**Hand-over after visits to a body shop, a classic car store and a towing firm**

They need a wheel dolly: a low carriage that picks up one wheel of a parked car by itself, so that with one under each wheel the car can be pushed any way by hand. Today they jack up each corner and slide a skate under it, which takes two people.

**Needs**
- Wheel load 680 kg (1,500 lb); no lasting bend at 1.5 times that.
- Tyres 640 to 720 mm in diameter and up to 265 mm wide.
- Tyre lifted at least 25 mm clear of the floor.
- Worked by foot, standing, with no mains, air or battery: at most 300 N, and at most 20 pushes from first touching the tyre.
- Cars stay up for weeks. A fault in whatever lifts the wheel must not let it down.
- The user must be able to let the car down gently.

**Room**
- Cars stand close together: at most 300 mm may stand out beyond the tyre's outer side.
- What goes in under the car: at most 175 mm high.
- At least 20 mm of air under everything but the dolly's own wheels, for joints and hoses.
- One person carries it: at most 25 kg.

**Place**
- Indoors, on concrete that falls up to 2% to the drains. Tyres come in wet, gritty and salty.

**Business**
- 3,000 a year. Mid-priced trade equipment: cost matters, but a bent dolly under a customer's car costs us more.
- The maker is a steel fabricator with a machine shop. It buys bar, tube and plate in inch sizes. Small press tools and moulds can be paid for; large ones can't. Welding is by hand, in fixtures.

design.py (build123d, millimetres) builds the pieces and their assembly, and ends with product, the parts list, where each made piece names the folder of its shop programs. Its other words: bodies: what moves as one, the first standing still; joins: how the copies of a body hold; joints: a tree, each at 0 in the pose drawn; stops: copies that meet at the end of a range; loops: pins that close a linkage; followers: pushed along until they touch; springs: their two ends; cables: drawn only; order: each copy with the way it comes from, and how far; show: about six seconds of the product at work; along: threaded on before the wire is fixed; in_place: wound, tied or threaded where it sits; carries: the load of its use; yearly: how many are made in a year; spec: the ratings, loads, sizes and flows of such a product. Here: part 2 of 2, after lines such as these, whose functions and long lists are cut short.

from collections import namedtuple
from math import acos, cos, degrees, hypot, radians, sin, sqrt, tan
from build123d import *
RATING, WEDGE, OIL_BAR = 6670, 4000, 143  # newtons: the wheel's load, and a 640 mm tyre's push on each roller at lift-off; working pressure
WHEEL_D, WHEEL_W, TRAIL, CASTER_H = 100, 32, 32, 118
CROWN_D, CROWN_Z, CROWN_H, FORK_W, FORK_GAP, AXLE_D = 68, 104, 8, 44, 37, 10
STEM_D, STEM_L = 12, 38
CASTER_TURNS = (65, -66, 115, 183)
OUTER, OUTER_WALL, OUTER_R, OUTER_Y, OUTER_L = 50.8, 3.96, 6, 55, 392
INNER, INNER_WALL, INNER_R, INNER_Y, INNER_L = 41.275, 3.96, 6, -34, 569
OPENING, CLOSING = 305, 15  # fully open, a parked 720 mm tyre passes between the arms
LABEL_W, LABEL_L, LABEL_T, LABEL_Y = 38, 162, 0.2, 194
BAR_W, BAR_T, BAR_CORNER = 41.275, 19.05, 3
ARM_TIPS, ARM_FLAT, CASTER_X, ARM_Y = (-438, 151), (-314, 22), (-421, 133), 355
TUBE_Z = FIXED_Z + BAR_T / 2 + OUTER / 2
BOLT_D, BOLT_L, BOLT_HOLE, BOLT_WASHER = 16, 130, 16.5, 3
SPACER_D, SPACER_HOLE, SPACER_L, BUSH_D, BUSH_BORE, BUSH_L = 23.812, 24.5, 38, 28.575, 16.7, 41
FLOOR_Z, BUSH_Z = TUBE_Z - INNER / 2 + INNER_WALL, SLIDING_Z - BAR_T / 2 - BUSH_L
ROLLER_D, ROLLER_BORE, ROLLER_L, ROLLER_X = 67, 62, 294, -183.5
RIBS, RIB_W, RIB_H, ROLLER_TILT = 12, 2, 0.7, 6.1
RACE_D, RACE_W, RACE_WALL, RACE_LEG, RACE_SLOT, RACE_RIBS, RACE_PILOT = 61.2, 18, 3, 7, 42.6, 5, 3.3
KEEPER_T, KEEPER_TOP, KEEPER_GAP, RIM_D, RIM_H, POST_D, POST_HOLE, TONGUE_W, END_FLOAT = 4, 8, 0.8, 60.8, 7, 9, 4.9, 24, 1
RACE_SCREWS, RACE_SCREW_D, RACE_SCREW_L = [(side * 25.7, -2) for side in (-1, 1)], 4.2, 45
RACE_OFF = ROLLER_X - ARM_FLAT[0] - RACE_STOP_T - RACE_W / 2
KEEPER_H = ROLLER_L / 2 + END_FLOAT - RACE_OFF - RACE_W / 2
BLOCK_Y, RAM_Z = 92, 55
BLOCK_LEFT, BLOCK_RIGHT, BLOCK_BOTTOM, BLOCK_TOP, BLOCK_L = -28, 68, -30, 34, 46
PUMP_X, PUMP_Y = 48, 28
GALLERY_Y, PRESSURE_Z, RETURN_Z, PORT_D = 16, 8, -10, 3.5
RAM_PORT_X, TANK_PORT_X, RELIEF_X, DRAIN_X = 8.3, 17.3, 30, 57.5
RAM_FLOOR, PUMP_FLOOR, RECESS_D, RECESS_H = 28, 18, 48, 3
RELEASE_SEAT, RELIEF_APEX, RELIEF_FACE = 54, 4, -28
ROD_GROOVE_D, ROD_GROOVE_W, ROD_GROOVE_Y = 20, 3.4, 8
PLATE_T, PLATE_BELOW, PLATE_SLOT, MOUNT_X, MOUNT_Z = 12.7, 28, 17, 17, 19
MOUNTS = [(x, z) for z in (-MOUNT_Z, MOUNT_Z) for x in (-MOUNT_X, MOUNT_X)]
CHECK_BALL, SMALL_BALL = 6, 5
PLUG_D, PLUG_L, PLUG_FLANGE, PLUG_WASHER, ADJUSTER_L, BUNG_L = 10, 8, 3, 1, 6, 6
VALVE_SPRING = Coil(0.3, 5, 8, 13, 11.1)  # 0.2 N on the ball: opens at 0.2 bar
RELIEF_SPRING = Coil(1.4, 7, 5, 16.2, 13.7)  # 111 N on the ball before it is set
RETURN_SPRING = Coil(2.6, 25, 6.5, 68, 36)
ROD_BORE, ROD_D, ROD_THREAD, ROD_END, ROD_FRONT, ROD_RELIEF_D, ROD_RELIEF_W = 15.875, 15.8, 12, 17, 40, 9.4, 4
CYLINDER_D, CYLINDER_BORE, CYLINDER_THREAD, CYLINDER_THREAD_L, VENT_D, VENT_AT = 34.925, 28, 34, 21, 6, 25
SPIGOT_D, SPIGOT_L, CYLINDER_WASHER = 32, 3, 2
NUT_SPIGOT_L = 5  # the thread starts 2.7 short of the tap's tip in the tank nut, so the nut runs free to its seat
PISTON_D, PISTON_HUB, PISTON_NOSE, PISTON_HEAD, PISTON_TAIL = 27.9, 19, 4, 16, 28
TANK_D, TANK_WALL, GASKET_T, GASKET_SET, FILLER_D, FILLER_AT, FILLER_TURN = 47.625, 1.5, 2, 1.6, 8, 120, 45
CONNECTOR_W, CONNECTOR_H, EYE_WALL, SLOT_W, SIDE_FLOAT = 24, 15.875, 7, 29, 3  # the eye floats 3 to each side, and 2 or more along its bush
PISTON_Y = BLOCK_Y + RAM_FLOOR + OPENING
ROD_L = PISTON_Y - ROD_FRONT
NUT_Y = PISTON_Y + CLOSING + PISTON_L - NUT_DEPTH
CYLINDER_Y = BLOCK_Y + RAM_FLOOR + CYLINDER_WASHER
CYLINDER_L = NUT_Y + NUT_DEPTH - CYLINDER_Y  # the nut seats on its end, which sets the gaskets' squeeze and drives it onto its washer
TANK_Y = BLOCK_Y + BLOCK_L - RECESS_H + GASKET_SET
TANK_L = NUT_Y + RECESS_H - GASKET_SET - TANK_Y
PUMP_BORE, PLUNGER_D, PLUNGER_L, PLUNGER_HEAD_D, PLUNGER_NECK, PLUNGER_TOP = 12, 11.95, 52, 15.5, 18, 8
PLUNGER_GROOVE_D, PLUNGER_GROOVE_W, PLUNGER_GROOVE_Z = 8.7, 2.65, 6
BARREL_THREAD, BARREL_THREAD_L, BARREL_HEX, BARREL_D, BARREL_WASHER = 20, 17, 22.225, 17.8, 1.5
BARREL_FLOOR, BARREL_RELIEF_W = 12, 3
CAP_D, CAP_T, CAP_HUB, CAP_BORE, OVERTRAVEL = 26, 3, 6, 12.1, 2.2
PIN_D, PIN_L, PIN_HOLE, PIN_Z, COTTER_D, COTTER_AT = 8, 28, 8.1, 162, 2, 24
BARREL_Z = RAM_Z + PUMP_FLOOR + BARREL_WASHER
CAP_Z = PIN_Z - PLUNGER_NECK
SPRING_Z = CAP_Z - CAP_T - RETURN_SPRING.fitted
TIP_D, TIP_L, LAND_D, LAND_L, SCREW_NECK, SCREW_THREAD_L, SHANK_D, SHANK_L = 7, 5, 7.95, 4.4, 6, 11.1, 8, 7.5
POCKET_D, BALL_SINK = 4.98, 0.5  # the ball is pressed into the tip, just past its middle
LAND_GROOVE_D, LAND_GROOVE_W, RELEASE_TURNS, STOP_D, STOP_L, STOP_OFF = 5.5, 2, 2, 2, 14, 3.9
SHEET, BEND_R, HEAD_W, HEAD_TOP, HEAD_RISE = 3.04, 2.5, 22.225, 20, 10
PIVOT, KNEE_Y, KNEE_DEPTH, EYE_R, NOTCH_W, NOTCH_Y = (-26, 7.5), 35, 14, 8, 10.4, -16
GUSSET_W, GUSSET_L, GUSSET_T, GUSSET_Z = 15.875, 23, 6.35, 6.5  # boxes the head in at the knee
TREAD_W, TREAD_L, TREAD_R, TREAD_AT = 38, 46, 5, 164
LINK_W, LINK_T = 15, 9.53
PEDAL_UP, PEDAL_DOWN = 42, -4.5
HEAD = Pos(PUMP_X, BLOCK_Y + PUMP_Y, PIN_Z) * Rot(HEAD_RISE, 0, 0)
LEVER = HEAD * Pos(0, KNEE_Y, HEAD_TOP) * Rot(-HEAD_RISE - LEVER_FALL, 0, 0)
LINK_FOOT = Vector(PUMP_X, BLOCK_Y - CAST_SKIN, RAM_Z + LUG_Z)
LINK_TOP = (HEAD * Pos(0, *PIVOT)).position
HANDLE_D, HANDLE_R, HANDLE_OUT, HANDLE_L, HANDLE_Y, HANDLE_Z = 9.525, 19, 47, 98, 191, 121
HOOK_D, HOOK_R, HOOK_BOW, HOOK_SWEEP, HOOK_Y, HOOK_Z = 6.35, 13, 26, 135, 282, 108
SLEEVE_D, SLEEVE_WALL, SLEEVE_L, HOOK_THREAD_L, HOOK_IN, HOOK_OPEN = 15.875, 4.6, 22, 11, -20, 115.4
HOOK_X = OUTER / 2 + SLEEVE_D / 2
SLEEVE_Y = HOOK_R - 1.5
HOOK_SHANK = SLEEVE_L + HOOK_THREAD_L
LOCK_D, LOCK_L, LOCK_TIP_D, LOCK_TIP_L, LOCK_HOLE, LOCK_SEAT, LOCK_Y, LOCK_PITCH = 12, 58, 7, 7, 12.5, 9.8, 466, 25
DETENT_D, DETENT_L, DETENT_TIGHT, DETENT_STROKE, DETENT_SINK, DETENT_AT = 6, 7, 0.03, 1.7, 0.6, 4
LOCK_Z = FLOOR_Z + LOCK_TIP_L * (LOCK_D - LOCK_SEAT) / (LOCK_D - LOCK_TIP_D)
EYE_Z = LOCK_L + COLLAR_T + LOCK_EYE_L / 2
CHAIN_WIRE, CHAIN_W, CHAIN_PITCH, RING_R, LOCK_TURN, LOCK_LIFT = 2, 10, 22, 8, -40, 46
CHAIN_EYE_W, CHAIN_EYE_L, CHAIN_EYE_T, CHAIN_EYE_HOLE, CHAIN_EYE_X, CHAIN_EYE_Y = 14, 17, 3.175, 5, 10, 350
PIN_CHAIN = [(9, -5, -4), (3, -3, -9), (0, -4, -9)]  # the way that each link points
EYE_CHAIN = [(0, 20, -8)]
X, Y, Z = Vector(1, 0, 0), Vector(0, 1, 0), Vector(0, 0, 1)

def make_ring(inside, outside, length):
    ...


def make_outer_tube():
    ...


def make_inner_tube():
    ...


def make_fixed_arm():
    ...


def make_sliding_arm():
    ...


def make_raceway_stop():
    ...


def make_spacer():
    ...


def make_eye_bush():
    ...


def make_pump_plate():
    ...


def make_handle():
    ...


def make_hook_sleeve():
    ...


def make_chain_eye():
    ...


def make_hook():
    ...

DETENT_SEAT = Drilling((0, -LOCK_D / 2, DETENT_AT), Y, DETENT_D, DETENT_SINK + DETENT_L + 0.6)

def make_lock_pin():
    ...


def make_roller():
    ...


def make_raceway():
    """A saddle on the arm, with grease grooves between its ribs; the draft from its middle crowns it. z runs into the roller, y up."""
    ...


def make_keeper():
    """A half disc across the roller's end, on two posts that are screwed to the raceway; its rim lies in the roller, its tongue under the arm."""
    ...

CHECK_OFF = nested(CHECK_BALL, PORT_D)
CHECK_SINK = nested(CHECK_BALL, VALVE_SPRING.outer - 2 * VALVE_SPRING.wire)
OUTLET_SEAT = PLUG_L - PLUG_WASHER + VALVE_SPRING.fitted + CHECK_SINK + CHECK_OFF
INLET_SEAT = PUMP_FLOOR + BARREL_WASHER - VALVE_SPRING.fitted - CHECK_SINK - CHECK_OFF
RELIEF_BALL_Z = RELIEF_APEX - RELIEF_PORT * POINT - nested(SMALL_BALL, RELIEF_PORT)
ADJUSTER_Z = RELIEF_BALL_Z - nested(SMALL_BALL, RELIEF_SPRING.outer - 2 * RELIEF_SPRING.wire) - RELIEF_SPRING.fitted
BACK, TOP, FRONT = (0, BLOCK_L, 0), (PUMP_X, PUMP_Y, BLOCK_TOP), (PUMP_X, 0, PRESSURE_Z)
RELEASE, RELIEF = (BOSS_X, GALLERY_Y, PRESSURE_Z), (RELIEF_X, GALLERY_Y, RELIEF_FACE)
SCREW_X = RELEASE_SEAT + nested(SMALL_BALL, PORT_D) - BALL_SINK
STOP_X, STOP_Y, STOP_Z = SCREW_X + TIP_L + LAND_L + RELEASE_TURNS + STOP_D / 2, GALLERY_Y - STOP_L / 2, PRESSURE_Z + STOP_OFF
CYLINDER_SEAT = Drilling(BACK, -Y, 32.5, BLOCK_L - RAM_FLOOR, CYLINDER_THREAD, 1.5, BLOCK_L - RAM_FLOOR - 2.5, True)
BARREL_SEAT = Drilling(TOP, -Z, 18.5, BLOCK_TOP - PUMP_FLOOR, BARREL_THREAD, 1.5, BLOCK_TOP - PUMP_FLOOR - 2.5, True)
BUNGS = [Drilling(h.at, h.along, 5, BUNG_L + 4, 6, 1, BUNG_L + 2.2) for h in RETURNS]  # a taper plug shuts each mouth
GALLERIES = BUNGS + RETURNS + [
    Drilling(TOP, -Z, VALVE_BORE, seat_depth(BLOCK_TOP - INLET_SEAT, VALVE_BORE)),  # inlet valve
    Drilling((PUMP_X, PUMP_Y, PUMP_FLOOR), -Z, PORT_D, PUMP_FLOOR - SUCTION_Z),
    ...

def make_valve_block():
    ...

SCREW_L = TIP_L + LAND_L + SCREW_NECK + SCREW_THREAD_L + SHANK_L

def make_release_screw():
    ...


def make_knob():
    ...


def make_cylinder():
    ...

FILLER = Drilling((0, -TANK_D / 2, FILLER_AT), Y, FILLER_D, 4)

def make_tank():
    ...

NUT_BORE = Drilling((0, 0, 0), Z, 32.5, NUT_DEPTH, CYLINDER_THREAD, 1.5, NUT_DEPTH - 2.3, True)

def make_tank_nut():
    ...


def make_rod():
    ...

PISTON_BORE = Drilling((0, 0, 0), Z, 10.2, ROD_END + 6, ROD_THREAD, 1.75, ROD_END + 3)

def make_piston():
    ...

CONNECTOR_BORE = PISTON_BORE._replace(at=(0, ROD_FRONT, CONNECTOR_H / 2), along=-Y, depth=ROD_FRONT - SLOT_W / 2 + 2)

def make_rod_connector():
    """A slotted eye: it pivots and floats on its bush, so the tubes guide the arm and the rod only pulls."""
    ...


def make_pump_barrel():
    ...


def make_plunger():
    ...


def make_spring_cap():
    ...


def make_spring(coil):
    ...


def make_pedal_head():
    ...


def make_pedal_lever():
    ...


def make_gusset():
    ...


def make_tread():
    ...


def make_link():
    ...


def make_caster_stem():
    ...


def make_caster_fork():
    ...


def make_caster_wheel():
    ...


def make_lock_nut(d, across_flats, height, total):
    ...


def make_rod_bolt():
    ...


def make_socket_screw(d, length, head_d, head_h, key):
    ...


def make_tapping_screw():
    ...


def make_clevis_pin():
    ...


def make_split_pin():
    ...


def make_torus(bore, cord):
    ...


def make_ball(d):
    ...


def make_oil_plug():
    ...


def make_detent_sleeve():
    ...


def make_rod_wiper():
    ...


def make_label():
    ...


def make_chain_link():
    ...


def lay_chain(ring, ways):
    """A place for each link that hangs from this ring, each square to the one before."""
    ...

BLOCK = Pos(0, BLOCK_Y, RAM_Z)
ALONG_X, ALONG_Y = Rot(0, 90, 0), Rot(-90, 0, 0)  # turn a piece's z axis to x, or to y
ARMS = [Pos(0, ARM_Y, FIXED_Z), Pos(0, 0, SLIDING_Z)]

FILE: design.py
CASTERS = [Pos(x, y, 0) * Rot(0, 0, turn) for (y, x), turn in zip([(y, x) for y in (ARM_Y, 0) for x in CASTER_X], CASTER_TURNS)]
RACES = [arm * Pos(ROLLER_X + side * RACE_OFF, 0, 0) * Rot(90, -side * 90, 0) for arm in ARMS for side in (-1, 1)]
KEEPERS = [at * Pos(0, 0, -RACE_W / 2 - KEEPER_H) for at in RACES]

PINS = [Pos(at + HEAD_W / 2 * X) * ALONG_X * Rot(0, 0, turn) for at, turn in ((LINK_FOOT, 180), (LINK_TOP, 180), (HEAD.position, 150))]
INLET_BALL = BLOCK * Pos(PUMP_X, PUMP_Y, INLET_SEAT + CHECK_OFF)
OUTLET_BALL = BLOCK * Pos(PUMP_X, OUTLET_SEAT - CHECK_OFF, PRESSURE_Z) * Rot(90, 0, 0)
SCREW = BLOCK * Pos(SCREW_X, GALLERY_Y, PRESSURE_Z) * ALONG_X
PORTS = [BLOCK * Pos(FRONT) * Rot(90, 0, 0), BLOCK * Pos(RELIEF) * Rot(180, 0, 0)]
PLUNGER = Pos(PUMP_X, BLOCK_Y + PUMP_Y, CAP_Z - PLUNGER_L)
TANK = Pos(0, TANK_Y, RAM_Z) * ALONG_Y * Rot(0, 0, FILLER_TURN)  # the filler looks out from under the tube
OIL_PLUG = TANK * Pos(FILLER.at) * Rot(90, 0, 0)
HOOK = Pos(HOOK_X, HOOK_Y, HOOK_Z)
LOCK = Pos(0, LOCK_Y, LOCK_Z) * Rot(0, 0, LOCK_TURN)
DETENT = LOCK * Pos(DETENT_SEAT.at) * Rot(90, 0, 0) * Pos(0, 0, -DETENT_SINK)
RINGS = [LOCK * Pos(RING_R - 0.6, 0, EYE_Z), Pos(OUTER / 2 + CHAIN_EYE_X, CHAIN_EYE_Y + RING_R + 1, TUBE_Z) * Rot(90, 90, 0)]
CHAINS = [lay_chain(ring, ways) for ring, ways in zip(RINGS, (PIN_CHAIN, EYE_CHAIN))]
CHAIN_ENDS = [(chain[-1] * Pos(CHAIN_PITCH / 2, 0, 0)).x_axis for chain in CHAINS]


def on_ram(y):
    return Pos(0, y, RAM_Z) * ALONG_Y


def on_pump(z):
    return Pos(PUMP_X, BLOCK_Y + PUMP_Y, z)


if __name__ == "__main__":
    roller, raceway, race_stop, keeper, race_screw = make_roller(), make_raceway(), make_raceway_stop(), make_keeper(), make_tapping_screw()
    stem, fork, wheel = make_caster_stem(), make_caster_fork(), make_caster_wheel()
    caster_washer, caster_nut = make_ring(13, 24, 2.5), make_lock_nut(12, 18, 10.8, 14.4)
    washer, block_screw = make_ring(6.4, 12, 1.6), make_socket_screw(6, 25, 10, 6, 5)
    plug, plug_washer = make_socket_screw(PLUG_D, PLUG_L, 14, PLUG_FLANGE, 5), make_ring(10.2, 14, PLUG_WASHER)
    bung, gasket = make_socket_screw(6, BUNG_L, 0, 0, 3), make_ring(44, RECESS_D, GASKET_T)
    check_ball, small_ball, valve_spring = make_ball(CHECK_BALL), make_ball(SMALL_BALL), make_spring(VALVE_SPRING)
    clevis_pin, split_pin, bolt_washer = make_clevis_pin(), make_split_pin(), make_ring(17, 30, BOLT_WASHER)
    chain_link, chain_ring = make_chain_link(), make_torus(2 * RING_R - CHAIN_WIRE, CHAIN_WIRE)
    mounts = [BLOCK * Pos(x, -PLATE_T, z) * Rot(90, 0, 0) for x, z in MOUNTS]
    assembly = Compound(children=[
        Pos(0, OUTER_Y, TUBE_Z) * make_outer_tube(),  # Outer tube-1
        ARMS[0] * make_fixed_arm(),  # Fixed arm-1
        BLOCK * Rot(90, 0, 0) * make_pump_plate(),  # Pump plate-1
        Pos(OUTER / 2, HANDLE_Y, HANDLE_Z) * make_handle(),  # Handle-1
        HOOK * Pos(0, SLEEVE_Y, 0) * ALONG_Y * make_hook_sleeve(),  # Hook sleeve-1
        Pos(OUTER / 2, CHAIN_EYE_Y, TUBE_Z) * make_chain_eye(),  # Chain eye-1
        Pos(0, INNER_Y, TUBE_Z) * make_inner_tube(),  # Inner tube-1
        Pos(0, 0, FLOOR_Z) * make_spacer(),  # Spacer-1
        ARMS[1] * make_sliding_arm(),  # Sliding arm-1
        *[arm * Pos(ROLLER_X, 0, 0) * ALONG_X * roller for arm in ARMS],  # Roller
        *[at * raceway for at in RACES],  # Raceway
        *[at * Pos(0, BAR_T / 2, -RACE_W / 2) * race_stop for at in RACES],  # Raceway stop
        *[at * keeper for at in KEEPERS],  # Keeper
        *[at * Pos(*hole, -KEEPER_T) * Rot(180, 0, 0) * race_screw for at in KEEPERS for hole in RACE_SCREWS],  # Raceway screw
        *[at * stem for at in CASTERS],  # Caster stem
        *[at * fork for at in CASTERS],  # Caster fork
        *[at * Pos(TRAIL, 0, WHEEL_D / 2) * ALONG_Y * wheel for at in CASTERS],  # Caster wheel
        *[at * Pos(0, 0, CASTER_H + BAR_T) * caster_washer for at in CASTERS],  # Caster washer
        *[at * Pos(0, 0, CASTER_H + BAR_T + 2.5) * caster_nut for at in CASTERS],  # Caster nut
        BLOCK * make_valve_block(),  # Valve block-1
        *[at * washer for at in mounts],  # Block washer
        *[at * Pos(0, 0, 1.6) * block_screw for at in mounts],  # Block screw
        *[BLOCK * Plane(h.at, z_dir=-h.along).location * Pos(0, 0, -0.6) * bung for h in BUNGS],  # Gallery plug
        *[at * check_ball for at in (INLET_BALL, OUTLET_BALL)],  # Check ball
        *[at * Pos(0, 0, CHECK_SINK) * valve_spring for at in (INLET_BALL, OUTLET_BALL)],  # Valve spring
        *[at * plug_washer for at in PORTS],  # Plug washer
        *[at * Pos(0, 0, PLUG_WASHER) * plug for at in PORTS],  # Screw plug
        BLOCK * Pos(RELIEF_X, GALLERY_Y, RELIEF_BALL_Z) * small_ball,  # Relief ball-1

        BLOCK * Pos(RELIEF_X, GALLERY_Y, ADJUSTER_Z) * make_spring(RELIEF_SPRING),  # Relief spring-1
        PORTS[1] * Pos(0, 0, RELIEF_FACE - ADJUSTER_Z + ADJUSTER_L) * make_socket_screw(PLUG_D, ADJUSTER_L, 0, 0, 5),  # Relief adjuster-1
        SCREW * Pos(0, 0, BALL_SINK) * small_ball,  # Release ball-1
        BLOCK * Pos(STOP_X, STOP_Y, STOP_Z) * ALONG_Y * make_ring(0.6 * STOP_D, STOP_D, STOP_L),  # Stop pin-1
        SCREW * make_release_screw(),  # Release screw-1
        SCREW * Pos(0, 0, TIP_L + LAND_L / 2) * make_torus(5.3, 1.5),  # Release seal-1
        SCREW * Pos(0, 0, SCREW_L - SHANK_L) * Rot(0, 0, 60) * make_knob(),  # Knob-1
        on_ram(BLOCK_Y + ROD_GROOVE_Y + ROD_GROOVE_W / 2) * make_torus(15.5, 2.5),  # Rod seal-1
        on_ram(BLOCK_Y) * make_rod_wiper(),  # Rod wiper-1
        on_ram(BLOCK_Y + RAM_FLOOR) * make_ring(27, 32, CYLINDER_WASHER),  # Cylinder washer-1
        on_ram(CYLINDER_Y) * make_cylinder(),  # Cylinder-1
        *[on_ram(y) * gasket for y in (TANK_Y - GASKET_SET, TANK_Y + TANK_L + GASKET_SET - GASKET_T)],  # Tank gasket
        TANK * make_tank(),  # Tank-1
        OIL_PLUG * make_oil_plug(),  # Oil plug-1
        on_ram(NUT_Y) * make_tank_nut(),  # Tank nut-1
        on_ram(ROD_FRONT) * make_rod(),  # Rod-1
        on_ram(PISTON_Y) * make_piston(),  # Piston-1
        on_ram(PISTON_Y + PISTON_NOSE + PISTON_HEAD / 2) * make_torus(22.5, 3),  # Piston seal-1
        Pos(0, 0, RAM_Z - CONNECTOR_H / 2) * make_rod_connector(),  # Rod connector-1
        Pos(0, 0, BUSH_Z) * make_eye_bush(),  # Eye bush-1
        Pos(0, 0, BUSH_Z - BOLT_WASHER) * Rot(180, 0, 0) * make_rod_bolt(),  # Rod bolt-1
        *[Pos(0, 0, z) * bolt_washer for z in (FLOOR_Z + SPACER_L, BUSH_Z - BOLT_WASHER)],  # Rod bolt washer
        Pos(0, 0, FLOOR_Z + SPACER_L + BOLT_WASHER) * make_lock_nut(16, 24, 14.8, 19.6),  # Rod bolt nut-1

        on_pump(RAM_Z + PUMP_FLOOR) * make_ring(12, 18, BARREL_WASHER),  # Barrel washer-1
        on_pump(BARREL_Z) * make_pump_barrel(),  # Pump barrel-1
        PLUNGER * make_plunger(),  # Plunger-1
        PLUNGER * Pos(0, 0, PLUNGER_GROOVE_Z) * make_torus(8.5, 2),  # Plunger seal-1
        on_pump(CAP_Z) * make_spring_cap(),  # Spring cap-1
        on_pump(SPRING_Z) * make_spring(RETURN_SPRING),  # Return spring-1
        Plane(LINK_FOOT - LINK_T / 2 * X, x_dir=LINK_TOP - LINK_FOOT, z_dir=X).location * make_link(),  # Link-1
        HEAD * make_pedal_head(),  # Pedal head-1
        HEAD * Pos(0, KNEE_Y, GUSSET_Z) * make_gusset(),  # Gusset-1
        LEVER * make_pedal_lever(),  # Pedal lever-1
        LEVER * Pos(0, TREAD_AT, 0) * make_tread(),  # Tread-1
        *[at * clevis_pin for at in PINS],  # Clevis pin
        *[at * Pos(0, 0, -COTTER_AT) * split_pin for at in PINS],  # Split pin
        HOOK * make_hook(),  # Hook-1
        HOOK * Pos(0, SLEEVE_Y + SLEEVE_L + 0.2, 0) * ALONG_Y * washer,  # Hook washer-1
        HOOK * Pos(0, SLEEVE_Y + SLEEVE_L + 1.8, 0) * ALONG_Y * make_lock_nut(6, 10, 5.2, 7),  # Hook nut-1
        LOCK * make_lock_pin(),  # Lock pin-1
        DETENT * make_detent_sleeve(),  # Detent sleeve-1
        DETENT * Pos(0, 0, DETENT_STROKE - SMALL_BALL / 2) * small_ball,  # Detent ball-1
        *[at * chain_ring for at in RINGS],  # Chain ring
        *[at * chain_link for at in CHAINS[0] + CHAINS[1]],  # Chain link
        Pos(0, LABEL_Y, TUBE_Z + OUTER / 2) * make_label(),  # Label-1
    ])


def copies(name, *numbers):
    return [f"{name}-{n}" for n in numbers]


def one(*names):
    return [f"{name}-1" for name in names]


def put(names, way, travel, **more):
    return {"put": names, "from": list(way), "travel": travel, **more}


def made(name, material, finish, *threads):
    return {name: {"folder": name.lower().replace(" ", "_"), "material": material, "finish": finish, **({"threads": list(threads)} if threads else {})}}


def male(d, pitch, start, end):
    return {"male": True, "d": d, "pitch": pitch, "from": [0, 0, start], "to": [0, 0, end]}


def female(h):
    return {"male": False, "d": h.tap, "pitch": h.pitch, "from": list(h.at), "to": list(Vector(h.at) + h.along * h.tap_depth)}


def hinge(name, on, at, axis, **more):
    return {"name": name, "type": "hinge", "on": on, "moves": name, "at": list(at), "axis": list(axis), **more}


def slide(name, on, at, axis, span, **more):
    return {**hinge(name, on, at, axis, **more), "type": "slide", "range": span}


def roller_steps(n, frame):
    """The roller is tilted over the crank. The frame is let down in it, and each raceway pushed in at its own end, over its stop."""
    tilt = {"at": [ROLLER_X + 8, 0, ARMS[n - 1].position.Z], "axis": list(Y), "angle": ROLLER_TILT}
    shift, drop, races = 9, 13, (2 * n - 1, 2 * n)
    lowered = {name: [0, 0, -drop] for name in frame + copies("Raceway stop", *races)}
    return [put(copies("Raceway stop", *races), Z, 10), put(copies("Roller", n), (-X).rotate(Axis.Y, ROLLER_TILT), 410, turn=tilt),
            *[{"put": copies("Raceway", k), "aside": {**lowered, f"Roller-{n}": list(-way * shift)},
               "path": [list(way * (KEEPER_H + RACE_W - shift)), [0, 0, 70]], "note": GREASE} for k, way in zip(races, (-X, X))],
            *[step for k, way in zip(races, (-X, X)) for step in (
                put(copies("Keeper", k), way, 30), put(copies("Raceway screw", 2 * k - 1, 2 * k), way, RACE_SCREW_L))]]


def caster_steps(*numbers):
    return [*[put([f"Caster {part}-{n}" for part in ("stem", "fork", "wheel")], -Z, 40) for n in numbers],
            put(copies("Caster washer", *numbers), Z, 25), put(copies("Caster nut", *numbers), Z, 25)]


def each(names, way, travel):
    return [put([name], way, travel) for name in names]


S235, S355, S460, FREE, BLACK, ZINC = "mild steel S235", "structural steel S355", "structural steel S460", "free-cutting steel 11SMnPb30", "black paint", "zinc steel"
GREASE, COIN = "with lithium grease", "strike the ball once to coin its seat"
CASTER = "swivel caster 100 x 32, nylon wheel, M12 stem, 230 kg"
BALL_PLUNGER = {"bought": "press-fit ball spring plunger 6 x 7, 5 mm ball, 1.7 stroke, 6 to 12 N", "material": "stainless steel 420", "finish": "steel"}
COPPER = {"material": "copper", "finish": "copper"}
NBR = {"material": "rubber NBR", "finish": "black rubber"}

product = {
    "name": "Hydraulic wheel dolly",
    "yearly": 3000,
    "pieces": {
        **made("Outer tube", S355, BLACK), **made("Inner tube", S460, BLACK), **made("Fixed arm", S460, BLACK),
        **made("Sliding arm", S460, BLACK), **made("Raceway stop", S235, BLACK), **made("Pump plate", S355, BLACK),
        **made("Handle", S235, BLACK), **made("Hook sleeve", S235, BLACK), **made("Chain eye", S355, BLACK), **made("Hook", S355, ZINC), **made("Spacer", S355, "blackened steel"),
        **made("Eye bush", S355, ZINC), **made("Roller", "aluminium 6063-T6", "#6a6d72 anodised aluminium"),
        **made("Raceway", "acetal (POM)", "black plastic"), **made("Keeper", "PA6-GF30", "black plastic"),
        **made("Valve block", "ductile iron", BLACK, *[female(h) for h in [CYLINDER_SEAT, BARREL_SEAT, *GALLERIES] if h.tap]),
        **made("Release screw", FREE, ZINC, male(PLUG_D, 1, SCREW_L - SHANK_L - SCREW_THREAD_L, SCREW_L - SHANK_L)),
        **made("Knob", "PA6-GF30", "black plastic"),
        **made("Cylinder", S355, "steel", male(CYLINDER_THREAD, 1.5, SPIGOT_L, CYLINDER_THREAD_L), male(CYLINDER_THREAD, 1.5, CYLINDER_L - CYLINDER_THREAD_L, CYLINDER_L - NUT_SPIGOT_L)),
        **made("Tank", S235, BLACK), **made("Tank nut", FREE, BLACK, female(NUT_BORE)),
        **made("Rod", "steel C45", "chrome", male(ROD_THREAD, 1.75, -ROD_END, -ROD_RELIEF_W), male(ROD_THREAD, 1.75, ROD_L + ROD_RELIEF_W, ROD_L + ROD_END)),
        **made("Piston", FREE, "steel", female(PISTON_BORE)), **made("Rod connector", S355, "blackened steel", female(CONNECTOR_BORE)),
        **made("Pump barrel", FREE, "blackened steel", male(BARREL_THREAD, 1.5, SPIGOT_L, BARREL_THREAD_L - BARREL_RELIEF_W)),
        **made("Plunger", "steel C45", "steel"), **made("Spring cap", FREE, ZINC),
        **made("Return spring", "spring steel", ZINC), **made("Valve spring", "spring steel", "steel"), **made("Relief spring", "spring steel", "steel"),
        **made("Link", S355, BLACK), **made("Pedal head", S355, BLACK), **made("Pedal lever", S355, BLACK),
        **made("Gusset", S355, BLACK), **made("Tread", "steel DC01", BLACK),
        **made("Lock pin", "steel C45", ZINC),
        "Caster stem": {"bought": CASTER, "material": "steel", "finish": ZINC, "grams": 180, "threads": [male(STEM_D, 1.75, CASTER_H, CASTER_H + STEM_L)]},
        "Caster fork": {"bought": CASTER, "material": "steel", "finish": ZINC, "grams": 380},
        "Caster wheel": {"bought": CASTER, "material": "PA6", "finish": "black plastic", "grams": 220},
        "Caster washer": {"bought": "ISO7089 M12"}, "Caster nut": {"bought": "ISO7040 M12"},
        "Raceway screw": {"bought": "TAPPING 4.2x45"},
        "Block washer": {"bought": "ISO7089 M6"}, "Block screw": {"bought": "ISO4762 M6x25", "finish": "#cdb75a zinc steel"},
        "Rod bolt": {"bought": "ISO4017 M16x130"}, "Rod bolt washer": {"bought": "ISO7089 M16"}, "Rod bolt nut": {"bought": "ISO7040 M16"},
        "Hook washer": {"bought": "ISO7089 M6"}, "Hook nut": {"bought": "ISO7040 M6"},
        "Gallery plug": {"bought": "taper thread pipe plug DIN 906 M6x1", "material": "steel", "finish": "blackened steel", "threads": [male(6, 1, 0, -BUNG_L)]},
        "Check ball": {"bought": "BALL 6"}, "Relief ball": {"bought": "BALL 5"}, "Release ball": {"bought": "BALL 5"},
        "Screw plug": {"bought": "screw plug DIN 908 M10x1", "material": "steel", "finish": ZINC, "threads": [male(PLUG_D, 1, 0, -PLUG_L)]},
        "Relief adjuster": {"bought": "socket set screw M10x1, 6 long", "material": "steel", "finish": "blackened steel", "threads": [male(PLUG_D, 1, 0, -ADJUSTER_L)]},
        "Plug washer": {"bought": "copper sealing ring DIN 7603 10x14x1", **COPPER},
        "Barrel washer": {"bought": "copper sealing ring DIN 7603 12x18x1.5", **COPPER},
        "Cylinder washer": {"bought": "copper sealing ring DIN 7603 27x32x2", **COPPER},
        # The O-rings are 90 Shore A.
        "Release seal": {"bought": "ORING 5.3x1.5", **NBR}, "Rod seal": {"bought": "ORING 15.5x2.5", **NBR},
        "Piston seal": {"bought": "ORING 22.5x3", **NBR}, "Plunger seal": {"bought": "ORING 8.5x2", **NBR},
        "Tank gasket": {"bought": "flat NBR sealing ring 44x48x2", **NBR}, "Oil plug": {"bought": "solid NBR filler plug for an 8 mm hole", **NBR},
        "Rod wiper": {"bought": "NBR rod wiper 5/8 x 7/8 x 1/8 in", **NBR},
        "Stop pin": {"bought": "spring pin ISO 8752 2x14", "material": "spring steel", "finish": "blackened steel"},
        "Clevis pin": {"bought": "clevis pin ISO 2341 8x28, quenched and tempered", "material": "alloy steel 42CrMo4", "finish": ZINC},
        "Split pin": {"bought": "split pin ISO 1234 2x14", "material": "steel", "finish": ZINC},
        "Detent sleeve": BALL_PLUNGER, "Detent ball": BALL_PLUNGER,
        "Chain link": {"bought": "long-link chain, 2 mm wire", "material": "steel", "finish": ZINC},
        "Chain ring": {"bought": "jump ring 18 x 2, closed with pliers", "material": "steel", "finish": ZINC},
        "Label": {"bought": "self-adhesive vinyl label 38 x 162", "material": "PVC", "finish": "#e3dc62 plastic"},
    },
    "bodies": {
        "frame": one("Outer tube"),  # and all that is not listed below
        "spread": one("Inner tube", "Spacer", "Sliding arm", "Eye bush", "Rod bolt", "Rod bolt nut") + copies("Rod bolt washer", 1, 2) + copies("Raceway screw", 5, 6, 7, 8)
        + [name for part in ("Raceway", "Raceway stop", "Keeper", "Caster stem", "Caster washer", "Caster nut") for name in copies(part, 3, 4)],
        "rod": one("Rod", "Rod connector", "Piston", "Piston seal"),
        **{f"roller {n}": copies("Roller", n) for n in (1, 2)},
        **{f"swivel {n}": copies("Caster fork", n) for n in (1, 2, 3, 4)},
        **{f"wheel {n}": copies("Caster wheel", n) for n in (1, 2, 3, 4)},
        "plunger": one("Plunger", "Plunger seal", "Spring cap"),
        "pedal": one("Pedal head", "Pedal lever", "Gusset", "Tread"),
        **{f"pin {n}": [f"Clevis pin-{n}", f"Split pin-{n}"] for n in (1, 2, 3)},
        "link": one("Link"),
        "release": one("Release screw", "Release seal", "Knob", "Release ball"),
        "hook": one("Hook", "Hook washer", "Hook nut"),
        "detent": one("Detent ball"),
        "lock": one("Lock pin", "Detent sleeve", "Chain ring") + copies("Chain link", 1, 2, 3),
    },
    "joins": [
        *[[name, "Outer tube-1", "weld"] for name in one("Fixed arm", "Pump plate", "Handle", "Hook sleeve", "Chain eye")],  # MIG fillets
        *[[*one(*pair), "weld"] for pair in (("Sliding arm", "Inner tube"), ("Pedal lever", "Pedal head"),
                                             ("Gusset", "Pedal head"), ("Gusset", "Pedal lever"), ("Tread", "Pedal lever"))],
        *[[f"Raceway stop-{n}", "Fixed arm-1" if n < 3 else "Sliding arm-1", "weld"] for n in (1, 2, 3, 4)],  # on the side away from the raceway
        ["Knob-1", "Release screw-1", "overmould"], ["Release ball-1", "Release screw-1", "press"], ["Stop pin-1", "Valve block-1", "press"],
        ["Piston-1", "Rod-1", "glue"], ["Rod connector-1", "Rod-1", "glue"],  # thread locker, which the block screws, tank nut and relief adjuster get too
        ["Label-1", "Outer tube-1", "glue"], ["Oil plug-1", "Tank-1", "snap"], ["Detent sleeve-1", "Lock pin-1", "press"],
        ["Chain ring-1", "Lock pin-1", "linked"], ["Chain ring-2", "Chain eye-1", "linked"], ["Chain ring-1", "Chain link-1", "linked"],
        ["Chain ring-2", "Chain link-4", "linked"], *[[*copies("Chain link", n, n + 1), "linked"] for n in (1, 2)],
    ],

    "joints": [
        # The pin stands in the inner tube and catches the outer tube's end.
        slide("lock", "frame", LOCK.position, Z, [0, LOCK_LIFT], comes_out=True),
        slide("detent", "lock", DETENT.position, DETENT.z_axis.direction, [-DETENT_STROKE, 0]),
        slide("spread", "frame", (0, OUTER_Y, TUBE_Z), -Y, [-CLOSING, OPENING], after={"lock": LOCK_LIFT}, holds_by="load"),
        slide("rod", "frame", (0, BLOCK_Y, RAM_Z), -Y, [-CLOSING, OPENING], after={"lock": LOCK_LIFT}, holds_by="load"),
        *[hinge(f"roller {n}", on, arm.position + ROLLER_X * X, X) for n, on, arm in zip((1, 2), ("frame", "spread"), ARMS)],
        *[hinge(f"swivel {n}", "frame" if n < 3 else "spread", at.position + CROWN_Z * Z, Z) for n, at in enumerate(CASTERS, 1)],
        *[hinge(f"wheel {n}", f"swivel {n}", (at * Pos(TRAIL, 0, WHEEL_D / 2)).position, at.y_axis.direction) for n, at in enumerate(CASTERS, 1)],
        slide("plunger", "frame", PLUNGER.position, Z, [-OVERTRAVEL, 19]),
        hinge("pedal", "plunger", HEAD.position, X, range=[PEDAL_DOWN, PEDAL_UP], after={"hook": HOOK_OPEN}, holds_by="hand"),
        *[hinge(f"pin {n}", on, at.position, X) for n, on, at in zip((1, 2, 3), ("frame", "pedal", "pedal"), PINS)],
        hinge("link", "frame", LINK_FOOT, X),
        hinge("hook", "frame", HOOK.position, Y, range=[HOOK_IN, HOOK_OPEN], after={"pedal": PEDAL_DOWN}, holds_by=one("Hook", "Pedal lever")),
        {**hinge("release", "frame", SCREW.position, X, range=[0, 360 * RELEASE_TURNS]), "type": "screw", "pitch": 1},
    ],
    "loops": [{"between": ["link", "pin 2"], "at": list(LINK_TOP), "axis": list(X)},
              {"between": ["rod", "spread"], "type": "slot", "at": [0, 0, RAM_Z], "axis": list(Z), "along": list(X)}],
    "followers": [{"joint": "detent", "between": one("Detent ball", "Inner tube"), "toward": 1}],
    "stops": [
        {"joint": "spread", "at": OPENING, "between": one("Piston", "Valve block")},
        {"joint": "spread", "at": -CLOSING, "between": one("Piston", "Tank nut")},
        {"joint": "pedal", "at": PEDAL_DOWN, "between": one("Spring cap", "Pump barrel")},
        {"joint": "pedal", "at": PEDAL_UP, "between": one("Pedal head", "Spring cap")},
        {"joint": "release", "at": 360 * RELEASE_TURNS, "between": one("Release screw", "Stop pin")},
        {"joint": "hook", "at": HOOK_IN, "between": one("Hook", "Pedal lever")},
        {"joint": "hook", "at": HOOK_OPEN, "between": one("Hook", "Tank")},
    ],
    "springs": [{"copy": "Return spring-1", "from": ["frame", list(on_pump(SPRING_Z).position)], "to": ["plunger", list(on_pump(CAP_Z - CAP_T).position)]}],
    "cables": [  # the chain's slack bight behind the tube
        {"d": 4, "finish": ZINC, "through": [[body, list(end.position), list(end.direction * sign)] for body, end, sign in zip(("lock", "frame"), CHAIN_ENDS, (1, -1))]}],
    "order": [
        {"put": one("Outer tube")}, *each(one("Fixed arm", "Pump plate"), -Z, 30), *each(one("Handle", "Hook sleeve"), X, 30), put(one("Chain eye"), X, 12),
        *roller_steps(1, one("Outer tube", "Fixed arm", "Pump plate", "Handle", "Hook sleeve", "Chain eye")), *caster_steps(1, 2),
        {"group": "ram", "steps": [
            {"put": one("Valve block")},
            *[put(copies("Gallery plug", n), -h.along, 10) for n, h in enumerate(BUNGS, 1)],
            put(one("Relief ball"), -Z, 40, note=COIN), *each(one("Relief spring", "Relief adjuster") + ["Plug washer-2", "Screw plug-2"], -Z, 40),
            put(["Check ball-2"], -Y, 45, note=COIN), *each(["Valve spring-2"] + one("Plug washer", "Screw plug"), -Y, 45),
            put(one("Check ball"), Z, 40, note=COIN), *each(one("Valve spring", "Barrel washer", "Pump barrel"), Z, 40),
            {"group": "release", "steps": [  # the knob is moulded on
                {"put": one("Release screw")}, put(one("Knob"), X, 15), *each(one("Release ball", "Release seal"), -X, 12)]},
            put(["@release"], X, 30, note="first coin the seat with a loose ball"), put(one("Stop pin"), -Y, 30),
            *each(one("Rod seal", "Cylinder washer", "Tank gasket"), Y, 50), put(one("Rod wiper"), -Y, 10), put(one("Rod"), -Y, 365),
            {"group": "piston", "steps": [{"put": one("Piston")}, put(one("Piston seal"), Y, 40)]}, put(["@piston"], Y, 20),
            *each(one("Cylinder", "Tank"), Y, 375), put(["Tank gasket-2"], Y, 25), put(one("Tank nut"), Y, 25, note="100 Nm"),
            put(one("Oil plug"), OIL_PLUG.z_axis.direction, 10, note="fill to the filler's edge with the rod drawn in, and plug with it half out; bleed once the pedal is on, and plug likewise")]},
        put(["@ram"], -Z, 120), put(copies("Block washer", 1, 2, 3, 4), -Y, 10), put(copies("Block screw", 1, 2, 3, 4), -Y, 30),
        put(one("Rod connector"), -Y, 20),
        {"group": "sliding frame", "steps": [
            {"put": one("Sliding arm")}, put(one("Inner tube"), Z, 20), *roller_steps(2, one("Sliding arm", "Inner tube")), *caster_steps(3, 4)]},
        put(["@sliding frame"], -Y, 495, note=GREASE), put(one("Spacer"), Z, 45), put(one("Eye bush"), -Z, 50, note=GREASE),
        put(["Rod bolt washer-2"], -Z, 10), put(one("Rod bolt"), -Z, BOLT_L + 5), *each(one("Rod bolt washer", "Rod bolt nut"), Z, 35),
        {"group": "plunger", "steps": [{"put": one("Plunger")}, *each(one("Spring cap", "Plunger seal"), -Z, 55)]},
        *each(["Return spring-1", "@plunger"], Z, 55), put(one("Hook"), -Y, HOOK_SHANK), *each(one("Hook washer", "Hook nut"), Y, 12),
        {"group": "pedal", "steps": [{"put": one("Pedal head")}, put(one("Pedal lever"), Y, 20), put(one("Gusset"), -HEAD.z_axis.direction, 20), put(one("Tread"), Z, 20)]},
        put(["@pedal"], Vector(0, -1, 0.36).normalized(), 110, turn={"at": list(HEAD.position), "axis": list(X), "angle": -7}),
        put(one("Link"), -Y, 30), put(copies("Clevis pin", 1, 2, 3), X, 30),
        {"put": copies("Split pin", 1, 2, 3), "in_place": "opened"},  # pushed through straight, then spread
        {"group": "lock", "steps": [
            {"put": one("Lock pin")}, put(one("Detent sleeve", "Detent ball"), DETENT.z_axis.direction, 10, note="press in with a stepped punch")]},
        put(["@lock"], Z, 50, note="the hole's edge presses the ball in as it passes"),
        {"put": copies("Chain link", *range(1, 5)), "in_place": "threaded"},  # bought as one length
        {"put": copies("Chain ring", 1, 2), "in_place": "opened"}, put(one("Label"), Z, 10),
    ],
    "show": [
        {"move": {"pedal": PEDAL_DOWN, "lock": LOCK_LIFT, "release": 360}, "seconds": 0.5},
        {"move": {"hook": 90}, "seconds": 0.5},
        {"move": {"spread": OPENING, "pedal": PEDAL_UP}, "seconds": 1.2},
        {"move": {"release": 0}, "seconds": 0.4},
        *[step for k in (2, 1, 0) for step in (
            {"move": {"pedal": 0, "spread": OPENING * k / 3, "roller 1": 50 * (3 - k), "roller 2": -50 * (3 - k)}, "seconds": 0.6},
            {"move": {"pedal": PEDAL_UP}, "seconds": 0.4})],
        {"move": {"lock": 0}, "seconds": 0.4},
    ],
    "carries": [{"on": copies("Raceway", 1, 2, 3, 4), "newtons": RATING}],  # the rollers turn, and pass the tyre's weight on to these

    "spec": {
        "grams": 22800,
        "work": [{"drive": "pedal", "by": "foot", "out": "plunger", "travel": 20, "newtons": 1620}],
        "loads": [*[{"in": name, "bar": OIL_BAR} for name in one("Cylinder", "Pump barrel")],
                  *[{"on": f"Roller-{n}", "newtons": WEDGE, "way": list(way), "at": list(arm.position + ROLLER_X * X)} for n, way, arm in zip((1, 2), (Y, -Y), ARMS)]],
        "flows": [{"of": "oil", "bar": OIL_BAR, "in": list((BLOCK * Pos(RAM_PORT_X, RAM_FLOOR - 1, PRESSURE_Z)).position),
                   "out": list((BLOCK * Pos(TANK_PORT_X, BLOCK_L - RECESS_H - 1, RETURN_Z)).position),
                   "open": {"release": 360 * RELEASE_TURNS}, "shut": {"release": 0}}],
    },
}
